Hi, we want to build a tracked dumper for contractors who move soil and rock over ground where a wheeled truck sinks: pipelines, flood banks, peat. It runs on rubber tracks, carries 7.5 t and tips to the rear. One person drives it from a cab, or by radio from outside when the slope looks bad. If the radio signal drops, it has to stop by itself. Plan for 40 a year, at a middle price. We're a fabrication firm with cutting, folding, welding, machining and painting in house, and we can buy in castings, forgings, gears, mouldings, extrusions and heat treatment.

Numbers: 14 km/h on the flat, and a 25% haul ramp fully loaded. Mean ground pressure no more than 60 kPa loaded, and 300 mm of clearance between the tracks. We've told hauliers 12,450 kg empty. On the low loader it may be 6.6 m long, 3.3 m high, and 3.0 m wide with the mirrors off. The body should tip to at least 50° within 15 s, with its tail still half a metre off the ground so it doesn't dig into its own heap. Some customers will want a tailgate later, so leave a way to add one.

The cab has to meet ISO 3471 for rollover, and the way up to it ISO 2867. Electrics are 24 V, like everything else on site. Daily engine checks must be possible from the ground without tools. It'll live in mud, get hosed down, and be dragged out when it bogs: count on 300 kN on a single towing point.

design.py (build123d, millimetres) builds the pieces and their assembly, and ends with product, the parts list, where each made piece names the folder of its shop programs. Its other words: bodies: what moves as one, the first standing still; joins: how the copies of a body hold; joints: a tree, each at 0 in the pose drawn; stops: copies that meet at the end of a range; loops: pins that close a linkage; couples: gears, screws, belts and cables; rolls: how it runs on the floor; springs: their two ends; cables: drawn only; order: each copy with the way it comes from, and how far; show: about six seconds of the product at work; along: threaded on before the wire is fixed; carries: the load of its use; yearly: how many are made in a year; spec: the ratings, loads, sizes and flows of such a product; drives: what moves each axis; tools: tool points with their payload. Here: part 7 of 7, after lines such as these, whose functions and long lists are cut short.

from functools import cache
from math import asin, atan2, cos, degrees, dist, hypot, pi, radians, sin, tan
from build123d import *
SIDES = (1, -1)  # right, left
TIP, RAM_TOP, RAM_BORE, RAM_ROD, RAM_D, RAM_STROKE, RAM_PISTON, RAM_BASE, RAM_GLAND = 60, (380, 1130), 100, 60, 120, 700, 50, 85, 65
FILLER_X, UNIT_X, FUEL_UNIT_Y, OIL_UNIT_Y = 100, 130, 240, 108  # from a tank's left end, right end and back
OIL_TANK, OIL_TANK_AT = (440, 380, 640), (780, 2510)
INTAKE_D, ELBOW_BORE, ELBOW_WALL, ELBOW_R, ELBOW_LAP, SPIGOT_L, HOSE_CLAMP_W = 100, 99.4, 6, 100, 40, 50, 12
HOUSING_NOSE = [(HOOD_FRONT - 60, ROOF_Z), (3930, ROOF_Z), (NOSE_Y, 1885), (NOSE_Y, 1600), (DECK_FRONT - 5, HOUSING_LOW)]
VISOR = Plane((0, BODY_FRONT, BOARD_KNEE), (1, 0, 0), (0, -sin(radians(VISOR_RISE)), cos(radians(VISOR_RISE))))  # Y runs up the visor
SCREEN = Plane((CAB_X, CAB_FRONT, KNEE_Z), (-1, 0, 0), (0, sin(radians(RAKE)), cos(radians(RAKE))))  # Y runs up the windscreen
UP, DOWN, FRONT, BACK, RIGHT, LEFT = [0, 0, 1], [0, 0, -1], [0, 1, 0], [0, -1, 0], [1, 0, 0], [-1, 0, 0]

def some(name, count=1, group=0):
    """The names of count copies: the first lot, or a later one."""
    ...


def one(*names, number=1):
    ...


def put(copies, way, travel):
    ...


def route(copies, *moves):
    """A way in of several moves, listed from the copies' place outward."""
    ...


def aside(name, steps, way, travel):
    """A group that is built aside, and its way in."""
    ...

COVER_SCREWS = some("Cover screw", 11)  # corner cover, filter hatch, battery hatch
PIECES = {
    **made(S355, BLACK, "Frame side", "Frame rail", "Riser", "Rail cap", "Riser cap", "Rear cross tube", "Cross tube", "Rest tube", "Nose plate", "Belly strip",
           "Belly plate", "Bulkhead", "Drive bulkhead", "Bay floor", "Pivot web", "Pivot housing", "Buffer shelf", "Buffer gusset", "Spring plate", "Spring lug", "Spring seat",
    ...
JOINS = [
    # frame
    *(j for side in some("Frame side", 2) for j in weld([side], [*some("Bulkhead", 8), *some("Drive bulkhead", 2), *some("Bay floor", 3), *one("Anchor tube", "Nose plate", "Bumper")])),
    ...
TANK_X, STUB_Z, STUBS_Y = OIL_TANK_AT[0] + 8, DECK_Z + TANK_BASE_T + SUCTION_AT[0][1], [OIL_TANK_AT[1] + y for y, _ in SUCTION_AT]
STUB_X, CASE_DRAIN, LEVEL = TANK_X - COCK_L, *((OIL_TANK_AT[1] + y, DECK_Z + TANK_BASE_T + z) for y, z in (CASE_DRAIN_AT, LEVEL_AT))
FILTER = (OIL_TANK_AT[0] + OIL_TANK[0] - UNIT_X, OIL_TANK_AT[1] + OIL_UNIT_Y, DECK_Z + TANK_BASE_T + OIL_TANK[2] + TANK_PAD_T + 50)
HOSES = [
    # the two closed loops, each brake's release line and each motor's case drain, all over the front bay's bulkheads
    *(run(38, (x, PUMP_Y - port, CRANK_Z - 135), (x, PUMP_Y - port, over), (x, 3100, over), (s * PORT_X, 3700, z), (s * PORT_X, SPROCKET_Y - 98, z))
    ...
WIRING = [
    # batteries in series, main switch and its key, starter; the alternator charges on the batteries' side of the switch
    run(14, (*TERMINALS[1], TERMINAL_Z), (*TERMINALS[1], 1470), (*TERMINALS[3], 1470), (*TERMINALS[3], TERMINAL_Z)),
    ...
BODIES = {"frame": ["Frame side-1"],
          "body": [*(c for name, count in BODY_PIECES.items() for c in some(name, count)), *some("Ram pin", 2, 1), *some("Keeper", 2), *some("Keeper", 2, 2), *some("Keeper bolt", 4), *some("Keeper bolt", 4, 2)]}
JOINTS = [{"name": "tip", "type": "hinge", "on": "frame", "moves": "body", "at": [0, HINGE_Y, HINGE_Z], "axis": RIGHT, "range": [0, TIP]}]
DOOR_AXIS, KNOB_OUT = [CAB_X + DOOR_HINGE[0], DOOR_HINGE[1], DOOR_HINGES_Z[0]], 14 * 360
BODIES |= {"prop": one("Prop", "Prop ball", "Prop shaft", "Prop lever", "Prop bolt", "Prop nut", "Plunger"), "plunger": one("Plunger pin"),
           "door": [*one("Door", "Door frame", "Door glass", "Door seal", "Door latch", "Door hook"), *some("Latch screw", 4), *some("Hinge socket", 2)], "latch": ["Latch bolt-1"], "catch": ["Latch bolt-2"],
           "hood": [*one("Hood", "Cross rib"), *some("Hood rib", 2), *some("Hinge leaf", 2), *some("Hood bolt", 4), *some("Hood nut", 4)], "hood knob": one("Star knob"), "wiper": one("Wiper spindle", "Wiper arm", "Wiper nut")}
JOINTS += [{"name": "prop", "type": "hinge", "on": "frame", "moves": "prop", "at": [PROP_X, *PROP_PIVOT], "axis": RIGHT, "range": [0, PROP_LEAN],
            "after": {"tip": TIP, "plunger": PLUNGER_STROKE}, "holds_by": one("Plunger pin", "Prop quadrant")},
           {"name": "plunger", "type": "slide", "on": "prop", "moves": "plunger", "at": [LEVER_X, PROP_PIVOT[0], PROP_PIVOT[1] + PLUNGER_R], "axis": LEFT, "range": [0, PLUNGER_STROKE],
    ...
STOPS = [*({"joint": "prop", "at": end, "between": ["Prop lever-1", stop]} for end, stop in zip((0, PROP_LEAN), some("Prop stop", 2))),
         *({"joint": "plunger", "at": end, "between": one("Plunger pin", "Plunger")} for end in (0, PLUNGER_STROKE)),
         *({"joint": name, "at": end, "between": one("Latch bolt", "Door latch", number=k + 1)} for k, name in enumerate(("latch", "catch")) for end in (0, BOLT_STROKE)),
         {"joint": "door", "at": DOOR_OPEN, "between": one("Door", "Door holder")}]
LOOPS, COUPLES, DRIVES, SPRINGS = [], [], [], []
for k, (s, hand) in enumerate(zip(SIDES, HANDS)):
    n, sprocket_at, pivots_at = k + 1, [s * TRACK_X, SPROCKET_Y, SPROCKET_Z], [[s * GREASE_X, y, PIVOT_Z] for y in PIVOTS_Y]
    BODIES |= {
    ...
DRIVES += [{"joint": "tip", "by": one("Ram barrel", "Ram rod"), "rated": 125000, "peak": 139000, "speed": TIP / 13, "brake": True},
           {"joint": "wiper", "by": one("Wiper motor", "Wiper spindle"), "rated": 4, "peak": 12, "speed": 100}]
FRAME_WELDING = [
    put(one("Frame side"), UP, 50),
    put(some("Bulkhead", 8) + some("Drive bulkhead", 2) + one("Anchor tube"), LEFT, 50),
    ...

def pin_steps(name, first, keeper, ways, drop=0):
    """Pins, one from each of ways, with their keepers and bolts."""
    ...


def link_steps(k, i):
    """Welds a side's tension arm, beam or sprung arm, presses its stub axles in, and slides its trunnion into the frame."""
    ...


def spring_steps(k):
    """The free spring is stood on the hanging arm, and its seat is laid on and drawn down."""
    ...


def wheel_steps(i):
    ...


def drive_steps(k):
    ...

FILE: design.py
BODY_WELDING = [
    put(one("Trough"), UP, 50),
    put(one("Tail floor"), BACK, 50),
    put(["Tail bevel-1"], [0.6, -0.2, -0.7], 100),
    put(["Tail bevel-2"], [-0.6, -0.2, -0.7], 100),
    put(some("Tail side", 2), UP, 300),
    *(step for k, (boss, way) in enumerate(((2, RIGHT), (1, LEFT), (3, LEFT), (4, RIGHT))) for step in
      aside(f"runner {k + 1}", [put(some("Runner", 1, k), UP, 50), put([f"Eye boss-{boss}", f"Hinge eye-{k + 1}"], way, 50)], DOWN, 50)),
    put(some("Runner tie", 5) + some("Hinge web", 2), DOWN, 250),
    put(some("Runner foot", 2), DOWN, 50),
    put(one("Prop cup"), DOWN, 20),
    put(some("Top rail", 2), UP, 100),
    put(some("Front rib web", 4) + some("Rear rib web", 4) + some("Outrigger", 6) + some("Lashing hook", 2), DOWN, 400),
    put(some("Front rib strap", 2) + some("Rear rib strap", 2), DOWN, 450),
    put(one("Tail lip"), BACK, 50),
    put(one("Headboard"), FRONT, 50),
    put(one("Liner"), BACK, 50),
    put(some("Board gusset", 2), BACK, 50),
    put(some("Board post", 4), FRONT, 50),
    put(some("Visor rib", 2) + some("Visor bar", 3), DOWN, 100),
    put(some("Knee rib", 4), list(-VISOR.z_dir), 200),
    put(some("Blanking plate", 4), BACK, 30),
    put(some("Blanking bolt", 8), BACK, 30),
]

POWER_UNIT = [
    put(one("Engine"), UP, 50),
    *aside("gearbox", [put(one("Pump gearbox"), UP, 50), put(one("Coupling"), FRONT, 80)], BACK, 100),
    *(route(some("Bell bolt", 6, half), (0, -40, 0), (0, 0, 500 * way)) for half, way in enumerate(SIDES)),
    put(some("Travel pump", 2), BACK, 50),
    *(route(some("Pump bolt", 8)[half::2], (0, -45, 0), (0, 0, 300 * way)) for half, way in enumerate(SIDES)),
    put(some("Gear pump", 2), BACK, 50),
    put(some("Pump bolt", 4, 2), BACK, 160),
]


def tank_steps(tank, ends, unit, k):
    fittings = [put(some("Dip pipe", 2), RIGHT, 500), put([*some("Suction cock", 2), *one("Hose stub", "Level switch")], LEFT, 80)] if k else []
    return [put(one(f"{tank} base"), UP, 20), put([f"Tank drain-{k + 1}"], DOWN, 20), put(one(f"{tank} back"), UP, 20), put(one(f"{tank} wrap"), UP, 20), put(ends[0], LEFT, 50), *fittings, put(ends[1], RIGHT, 50),
            put(one("Filler", "Tank pad", number=k + 1), UP, 20), put(one(unit), UP, 550), put(some("Tank unit bolt", 4, k), UP, 100)]


def panel_steps(copy, way, nut, behind=30):
    """Something that goes into a panel, and its ring nut from behind."""
    return [put([copy], way, 40), put([f"Ring nut-{nut}"], [-v for v in way], behind)]


NOSE_OUT = list(Vector(0, HOUSING_NOSE[3][1] - HOUSING_NOSE[4][1], HOUSING_NOSE[4][0] - HOUSING_NOSE[3][0]).normalized())
HOUSING_STEPS = [
    put(one("Housing wall"), UP, 20),
    put(one("Housing back", "Housing nose"), RIGHT, 20),
    put(some("Hood bar", 2), RIGHT, 1600),
    put(one("Housing side"), RIGHT, 20),
    put(some("Housing foot", 4), DOWN, 20),
    put(one("Hood boss"), RIGHT, 20),
    put(some("Weld nut", 3) + some("Baffle rail", 2), LEFT, 60),
    put(some("Baffle post", 2), LEFT, 60),
    put(some("Short nut bar", 4), DOWN, 30),
    route(some("Short nut bar", 2, 2), (0, -100, 0), (0, 0, -700)),
    put(some("Long nut bar", 4), BACK, 30),
    put(one("Nose foot"), DOWN, 20),
    put(one("Cooler seal"), LEFT, 80),
    put(one("Corner cover"), RIGHT, 40),
    put(COVER_SCREWS[:3], RIGHT, 30),
    *aside("mirror arm", [put(one("Mirror foot"), UP, 20), put(one("Mirror arm", "Mirror stay"), FRONT, 30), put(one("Mirror link"), RIGHT, 300),
                          put(one("Round mirror"), UP, 600), put(one("Mirror"), UP, 400), put(one("Tube plug"), UP, 20), put(["Tube plug-2"], RIGHT, 20),
                          put(some("Tube plug", 2, 1), LEFT, 20)], FRONT, 50),
    put(some("Mirror bolt", 4), FRONT, 40),
    put(one("Wall grommet"), LEFT, 20),
    *panel_steps("Lock-1", RIGHT, 8),
    *panel_steps("Stop button-2", FRONT, 9),
    *panel_steps("Coolant lamp-1", FRONT, 14),
    put(one("Engine inlet"), FRONT, 60),
    put(some("Inlet bolt", 2), FRONT, 100),
    put(some("Inlet nut", 2), BACK, 50),
]

HOOD_STEPS = [put(one("Hood"), UP, 20), put(one("Cross rib"), DOWN, 700), put(some("Hood rib", 2), DOWN, 700), *(put(one("Hinge base", "Hinge leaf", number=n), UP, 30) for n in (1, 2)),
              put(some("Hood bolt", 4), UP, 70), put(some("Hood nut", 4), DOWN, 700)]

COOLER_STEPS = [
    put(one("Cooler"), UP, 20),
    put(one("Fan guard"), LEFT, 150),
    put(some("Guard bolt", 4), LEFT, 150),
    *(step for k, out in enumerate((FRONT, BACK)) for step in (
        *aside(f"stay {k + 1}", [put(some("Stay foot", 1, k), UP, 20), put(some("Cooler stay", 1, k), UP, 20), put(some("Cooler bush", 2, k), out, 40)], out, 80),
        put(some("Bush bolt", 2, k), out, 60)))]
BY_DOOR, BY_SCREEN = (-1300, 0, 0), (0, 1800, 0)
CAB_STEPS = [
    put(some("Floor rail", 1), UP, 20),
    put(some("Floor tube", 3), LEFT, 20),
    put(["Floor rail-2"], LEFT, 20),
    put(some("Mount pad", 4), DOWN, 20),
    put(one("Cab floor"), UP, 20),
    put(some("Cab pillar", 4) + one("Footrest"), UP, 20),
    put(some("Portal beam", 2), UP, 120),
    put(some("Top tie", 2), UP, 120),
    put(some("Cab gusset", 16)[::2], FRONT, 100),
    put(some("Cab gusset", 16)[1::2], BACK, 100),
    put(some("Cab hoop", 2), FRONT, 50),
    put(some("Cab beam", 2), UP, 200),
    put(one("Catch bar"), LEFT, 30),
    put(one("Cab back"), BACK, 20),
    put(one("Cab right wall"), RIGHT, 20),
    put(one("Cab left wall"), LEFT, 20),
    put(some("Weld nut", 7)[3:], RIGHT, 20),
    route(some("Weld nut", 9)[7:], (0, 100, 0), (0, 0, 400), BY_SCREEN),
    put(one("Cab front"), FRONT, 50),
    put(one("Cab brow"), list(SCREEN.z_dir), 50),
    *aside("roof", [put(one("Cab roof"), UP, 20), put(["Ring nut-4"], DOWN, 100)], UP, 120),
    put(some("Rail post", 8), UP, 20),
    put(one("Roof rail"), UP, 20),
    put(one("Grab rail"), BACK, 20),
    put(one("Door rail"), FRONT, 20),
    put(one("Cab mirror arm"), LEFT, 20),
    put(some("Hinge post", 2), LEFT, 20),
    route(one("Striker"), (100, 0, 0), (0, -300, 0), BY_DOOR),
    put(one("Door holder"), LEFT, 30),
    route(one("Holder nut"), (150, 0, 0), (0, 0, 800), (0, -300, 0)),
    put(one("Door latch", "Latch bolt", number=2), LEFT, 40),
    put(some("Catch screw", 4), LEFT, 50),
    put(one("Beacon"), UP, 120),
    *panel_steps("Antenna-1", UP, 5, 500),
    *panel_steps("Head lamp-1", FRONT, 6, 400),
    *panel_steps("Head lamp-2", FRONT, 7, 400),
    *panel_steps("Horn-1", FRONT, 12, 400),
    put(one("Air inlet"), BACK, 30),
    put(some("Wall bolt", 2, 2), BACK, 60),
    put(one("Cable seal", "Hose seal"), DOWN, 130),
    route(one("Pillar grommet"), (0, 200, 0), (400, 0, 0), BY_SCREEN),
    {"group": "fuse box", "steps": [put(one("Fuse box"), UP, 20), *(put(copies, LEFT, 70) for copies in (some("Standoff", 6), one("Fuse board"), some("Board screw", 6), one("Box lid"), some("Lid screw", 4)))]},
    *(route(copies, (-200, 0, 0), (0, -300, 0), BY_DOOR) for copies in (["@fuse box"], some("Wall bolt", 4))),
    route(one("Climate unit", "Controller", "Receiver"), (0, 0, 900), BY_SCREEN),
    route(some("Floor bolt", 6), (0, 0, 1000), BY_SCREEN),
    *(route(copies, (0, 0, 250), (0, -100, 0), BY_DOOR) for copies in (one("Washer bottle"), some("Floor bolt", 2, 3))),
    route(one("Escape hammer"), (100, 0, 0), BY_SCREEN),
    {"group": "console", "steps": [put(some("Console side", 2), UP, 20), put(one("Console"), UP, 60),
                                   *(step for n, name in ((1, "Stop button"), (2, "Joystick"), (3, "Display"), (10, "Heater control"), (11, "Key switch")) for step in panel_steps(f"{name}-1", UP, n))]},
    route(["@console"], (0, 0, 100), BY_DOOR),
    route(some("Console bolt", 4), (0, 0, 1000), BY_DOOR),
    route(one("Seat"), (0, 0, 100), (0, 330, 0), BY_DOOR),
    route(some("Floor bolt", 4, 2)[::2], (0, 0, 80), (0, -130, 0), (0, 0, 900), (0, -600, 0)),
    route(some("Floor bolt", 4, 2)[1::2], (0, 0, 120), (0, 150, 0), BY_DOOR),
    {"group": "entry rail", "steps": [put(one("Entry foot"), UP, 20), put(one("Entry rail"), UP, 20)]},
    *(route(copies, (0, 0, 100), BY_DOOR) for copies in (["@entry rail"], some("Floor bolt", 4, 3))),
    put(["Mirror-2"], UP, 400),
    put(["Tube plug-5"], UP, 20),
    put(some("Rail plug", 2), FRONT, 20),
    put(["Quarter glass-2"], LEFT, 20),
    put(one("Quarter glass", "Side glass"), RIGHT, 20),
    put(one("Back glass"), BACK, 20),
    put(one("Windscreen"), FRONT, 100),
    *(put(copies, list(SCREEN.z_dir), 40) for copies in (one("Wiper motor", "Wiper spindle"), some("Ear bolt", 2), one("Wiper arm"), one("Wiper nut"))),
    route(["Ring nut-13", *some("Ear nut", 2)], tuple(SCREEN.z_dir * -200), (0, -150, 0), BY_DOOR),
]

DOOR_STEPS = [put(one("Door"), UP, 20), put(one("Door frame"), RIGHT, 20), put(some("Hinge socket", 2) + one("Door hook"), LEFT, 20), put(one("Door seal"), RIGHT, 20)]

ORDER = [
    *FRAME_WELDING,
    *(put(some("Pivot bush", 6, k)[::2], out, 115) for k, out in enumerate((RIGHT, LEFT))),
    *(route([bush], (-110 * s, 0, 0), (0, y, 250), (0, 0, 400)) for k, s in enumerate(SIDES) for bush, y in zip(some("Pivot bush", 6, k)[1::2], (0, 20, -20))),
    *(put(some("Pivot seal", 6, k)[inner::2], (RIGHT, LEFT)[(k + inner) % 2], 115) for k in (0, 1) for inner in (0, 1)),
    put(some("Hinge bush", 4)[::2], RIGHT, 70),
    put(some("Hinge bush", 4)[1::2], LEFT, 70),
    put(some("Line fitting", 6), UP, 400),
    put(one("Grease block"), FRONT, 30),
    put(some("Grease block bolt", 2), FRONT, 60),
    put(some("Grease nipple", 2) + some("Tail lamp", 2), BACK, 30),
    put(one("Reversing alarm"), BACK, 500),
    put(some("Alarm bolt", 2), BACK, 500),
    {"group": "drum", "steps": [put(one("Drum shell"), UP, 50), put(one("Drum band"), RIGHT, 150), put(["Drum band-2"], LEFT, 150), put(one("Drum end"), RIGHT, 50), put(["Drum end-2"], LEFT, 50)]},
    route(["@drum"], (0, 30, 0), (0, 0, -500)),
    put(some("Drum bolt", 8), RIGHT, 50),
    put(some("Drum bolt", 8, 1), LEFT, 50),
    put(some("Buffer", 8), DOWN, 30),
    *(step for k in (0, 1) for i in range(3) for step in link_steps(k, i)),
    *spring_steps(0), *spring_steps(1),
    *(step for i in range(8) for step in wheel_steps(i)),
    *drive_steps(0), *drive_steps(1),
    *aside("prop", [put(one("Prop"), UP, 20), put(one("Prop ball"), UP, 40)], UP, 100),
    *aside("prop lever", [put(one("Prop shaft"), UP, 20), put(one("Prop lever"), LEFT, 20), put(one("Plunger", "Plunger pin"), LEFT, 30)], LEFT, 1100),
    put(one("Prop bolt"), BACK, 90),
    put(one("Prop nut"), FRONT, 30),
    put(some("Body pad", 2) + one("Camera", "Body switch"), UP, 50),
    put(some("Pad screw", 4) + some("Sensor bolt", 4), UP, 50),
    put(some("Grommet", 2), UP, 30),
    put(some("Mount", 4) + some("Cab mount", 4), UP, 150),
    put(some("Mount bolt", 8), UP, 80),
    *aside("power unit", POWER_UNIT, UP, 1000),
    put(some("Engine bolt", 4), UP, 60),
    put(some("Battery", 2) + one("Urea tank", "Contactor"), UP, 600),
    *(step for k, name in enumerate(("Urea strap", "Battery strap")) for step in aside(name.lower(), [put(one(name), UP, 20), put(some("Strap pad", 1, k), DOWN, 500)], UP, 600)),
    put(some("Strap bolt", 4) + some("Contactor bolt", 2), UP, 600),
    *(step for k, (name, way) in enumerate((("Silencer", BACK), ("Cleaner", FRONT)))
      for step in aside(f"{name.lower()} stand", [put(some("Stand", 2, k), UP, 20), put(one(f"{name} brace"), way, 20)], UP, 900)),
    put(some("Stand bolt", 8), UP, 30),
    put(one("Stand grommet"), RIGHT, 150),
    *aside("fuel tank", tank_steps("Fuel tank", [["Fuel tank end-1"], ["Fuel tank end-2"]], "Fuel sender", 0), UP, 100),
    *aside("oil tank", tank_steps("Oil tank", [one("Suction end"), one("Oil tank end")], "Return filter", 1), UP, 1000),
    put(some("Tank bolt", 8), UP, 800),
    *aside("cooler", COOLER_STEPS, UP, 1000),
    put(some("Cooler bolt", 6), UP, 30),
    put(one("Aftertreatment"), UP, 100),
    {"group": "air cleaner", "steps": [put(one("Air cleaner"), UP, 20),
                                       *aside("elbow", [put(one("Intake elbow"), UP, 20), put(["Hose clamp-1"], RIGHT, 40), put(["Hose clamp-2"], BACK, 40)], LEFT, 60)]},
    route(["@air cleaner"], (0, ELBOW_LAP + 10, 0), (0, 0, 500)),
    put(some("Can bolt", 8), DOWN, 40),
    {"group": "housing", "steps": HOUSING_STEPS},
    route(["@housing"], (0, 0, 30), (15, 0, 0), (0, 0, 1100)),  # it is let down with its seal clear of the cooler, and pushed onto it
    put(one("Housing bolt"), UP, 1100),
    route(["Housing bolt-2"], (0, 0, 100), (100, 0, 0)),
    put(some("Housing bolt", 6)[2:], UP, 30),
    put(one("Filter hatch"), UP, 30),
    put(COVER_SCREWS[3:7], UP, 30),
    put(one("Battery hatch", "Engine hatch"), NOSE_OUT, 30),
    put(COVER_SCREWS[7:] + some("Star knob", 5)[1:], NOSE_OUT, 30),
    *aside("hood", HOOD_STEPS, UP, 700),
    put(some("Hood screw", 4), UP, 30),
    put(one("Star knob"), RIGHT, 30),
    *aside("stack", [put(one("Stack flange"), UP, 20), put(["Stack tube-1"], UP, 20), put(["Stack tube-2"], UP, 50)], UP, 50),
    route(some("Stack bolt", 4)[::3], (0, 0, 30), (0, -100, 100)),
    route(some("Stack bolt", 4)[1:3], (0, 0, 30), (0, 400, 0)),
    *aside("cab", CAB_STEPS, UP, 1800),
    *(put(some(name, 4), DOWN, 30) for name in ("Rebound ring", "Catch washer")),
    route(some("Cab bolt", 2), (0, 0, -200), (60, 0, 0), (0, 0, -650)),
    route(some("Cab bolt", 2, 1), (0, 0, -200), (-400, 0, 0)),
    {"group": "door", "steps": DOOR_STEPS},
    {**put(["@door"], UP, 60), "turn": {"at": DOOR_AXIS, "axis": UP, "angle": 90}},
    *(route(copies, (120, 0, 0), (0, -500, 550), BY_DOOR) for copies in (one("Door latch", "Latch bolt"), some("Latch screw", 4))),
    put(one("Door glass"), LEFT, 20),
    {"put": some("Track", 2), "in_place": "wound"},  # endless: it is worked on from the side, with the tensioner drawn in and the outer wheels off
    *(route(one("Ram barrel", "Ram rod", number=n), (0, -400, 300), (0, 0, 800)) for n in (1, 2)),
    *pin_steps("Ram pin", 0, 2, (LEFT, RIGHT)),
    put(one("Valve block"), BACK, 200),
    put(some("Valve bolt", 4), BACK, 200),
    *aside("body", BODY_WELDING, UP, 2000),
    *pin_steps("Hinge pin", 0, 0, (RIGHT, LEFT)),
    *pin_steps("Ram pin", 2, 4, (RIGHT, LEFT), 100),
    put(some("Belly plate", 3), DOWN, 30),
    put(some("Belly bolt", 18), DOWN, 30),
]

product = {
    "name": "Tracked dumper",
    "yearly": 40,
    "pieces": PIECES,
    "bodies": BODIES,
    "joins": JOINS,
    "joints": JOINTS,
    "stops": STOPS,
    "loops": LOOPS,
    "couples": COUPLES,
    "springs": SPRINGS,
    "drives": DRIVES,
    "rolls": {"along": FRONT, "wheels": [["right wheel 2", "Wheel tread-4"], ["left wheel 2", "Wheel tread-12"]], "driven_by": "right wheel 2"},
    "tools": [{"on": "Trough-1", "at": [0, 770, 1550], "payload_kg": 7500}],
    "carries": [{"on": ["Trough-1"], "newtons": 73600}],
    "spec": {"grams": 12450000, "size": [None, None, 2990], "volts": 24, "hot": {"Climate unit-1": 80},
             "flows": [{"of": "oil", "bar": 0.3, "in": [OIL_TANK_AT[0] + FILLER_X, FILTER[1], FILTER[2] - 50], "out": [STUB_X + 5, STUBS_Y[1], STUB_Z], "bore": 30}]},
    # Rails: 24 V from two 75 Ah batteries in series and the 70 A alternator, through the main switch to the starter; behind its 40 A fuse the fuse board
    # gives logic 5 A, valves 10 A, signals 10 A, climate 7.5 A and lamps 5 A. Logic passes the cab's key to controller, receiver, display, joystick and sensors.
    # The controller's cable has seven cores of 1.5 mm2; the valve rail and the signal rail each have their own minus core and pin.
    # The key also pulls in the climate relay; behind it the control on the console sets the heater's blower and water valve, or turns them off.
    # The valve rail runs through two relays in series, each held by one channel of both stop buttons, and then by the key at "cab" or by the receiver's
    # stop relay at "remote". It also feeds the engine's run line: the key, a stop, or a lost signal in remote use stops the engine, centres both pumps,
    # lets both brakes close and holds the body. The display reads both channels and the point between the relays, and reports one that sticks.
    # Controller outputs, 3 A each, from the valve rail: forward, reverse and brake valve of both pumps, both motors' displacement, tip up, tip down;
    # from the signal rail: the lamp relay, beacon, stop lamps, reversing alarm, horn and washer pump on 3 A each, and the wiper on its 8 A output.
    # Wiper and washer each have their own key on the display.
    # Its inputs: both speed pickups, loop pressures, body switch, seat switch, fuel level and oil level; CAN to engine, urea tank, joystick, display and receiver.
    # The display shows the camera. The engine's controller reads the air cleaner and runs the doser. The fan is driven by the left gear pump.
    # At "remote" the controller allows 3.5 km/h. The coolant lamp has its own fuse at the main switch, and burns while the header tank's level switch is covered.
    "cables": HOSES + WIRING,
    "order": ORDER,
    "show": [{"move": {"right drive": 360, "left drive": 360}, "seconds": 2}, {"move": {"tip": TIP}, "seconds": 2}, {"move": {"tip": 0}, "seconds": 1.5},
             {"move": {"right drive": 0, "left drive": 0}, "seconds": 1.5}],
}
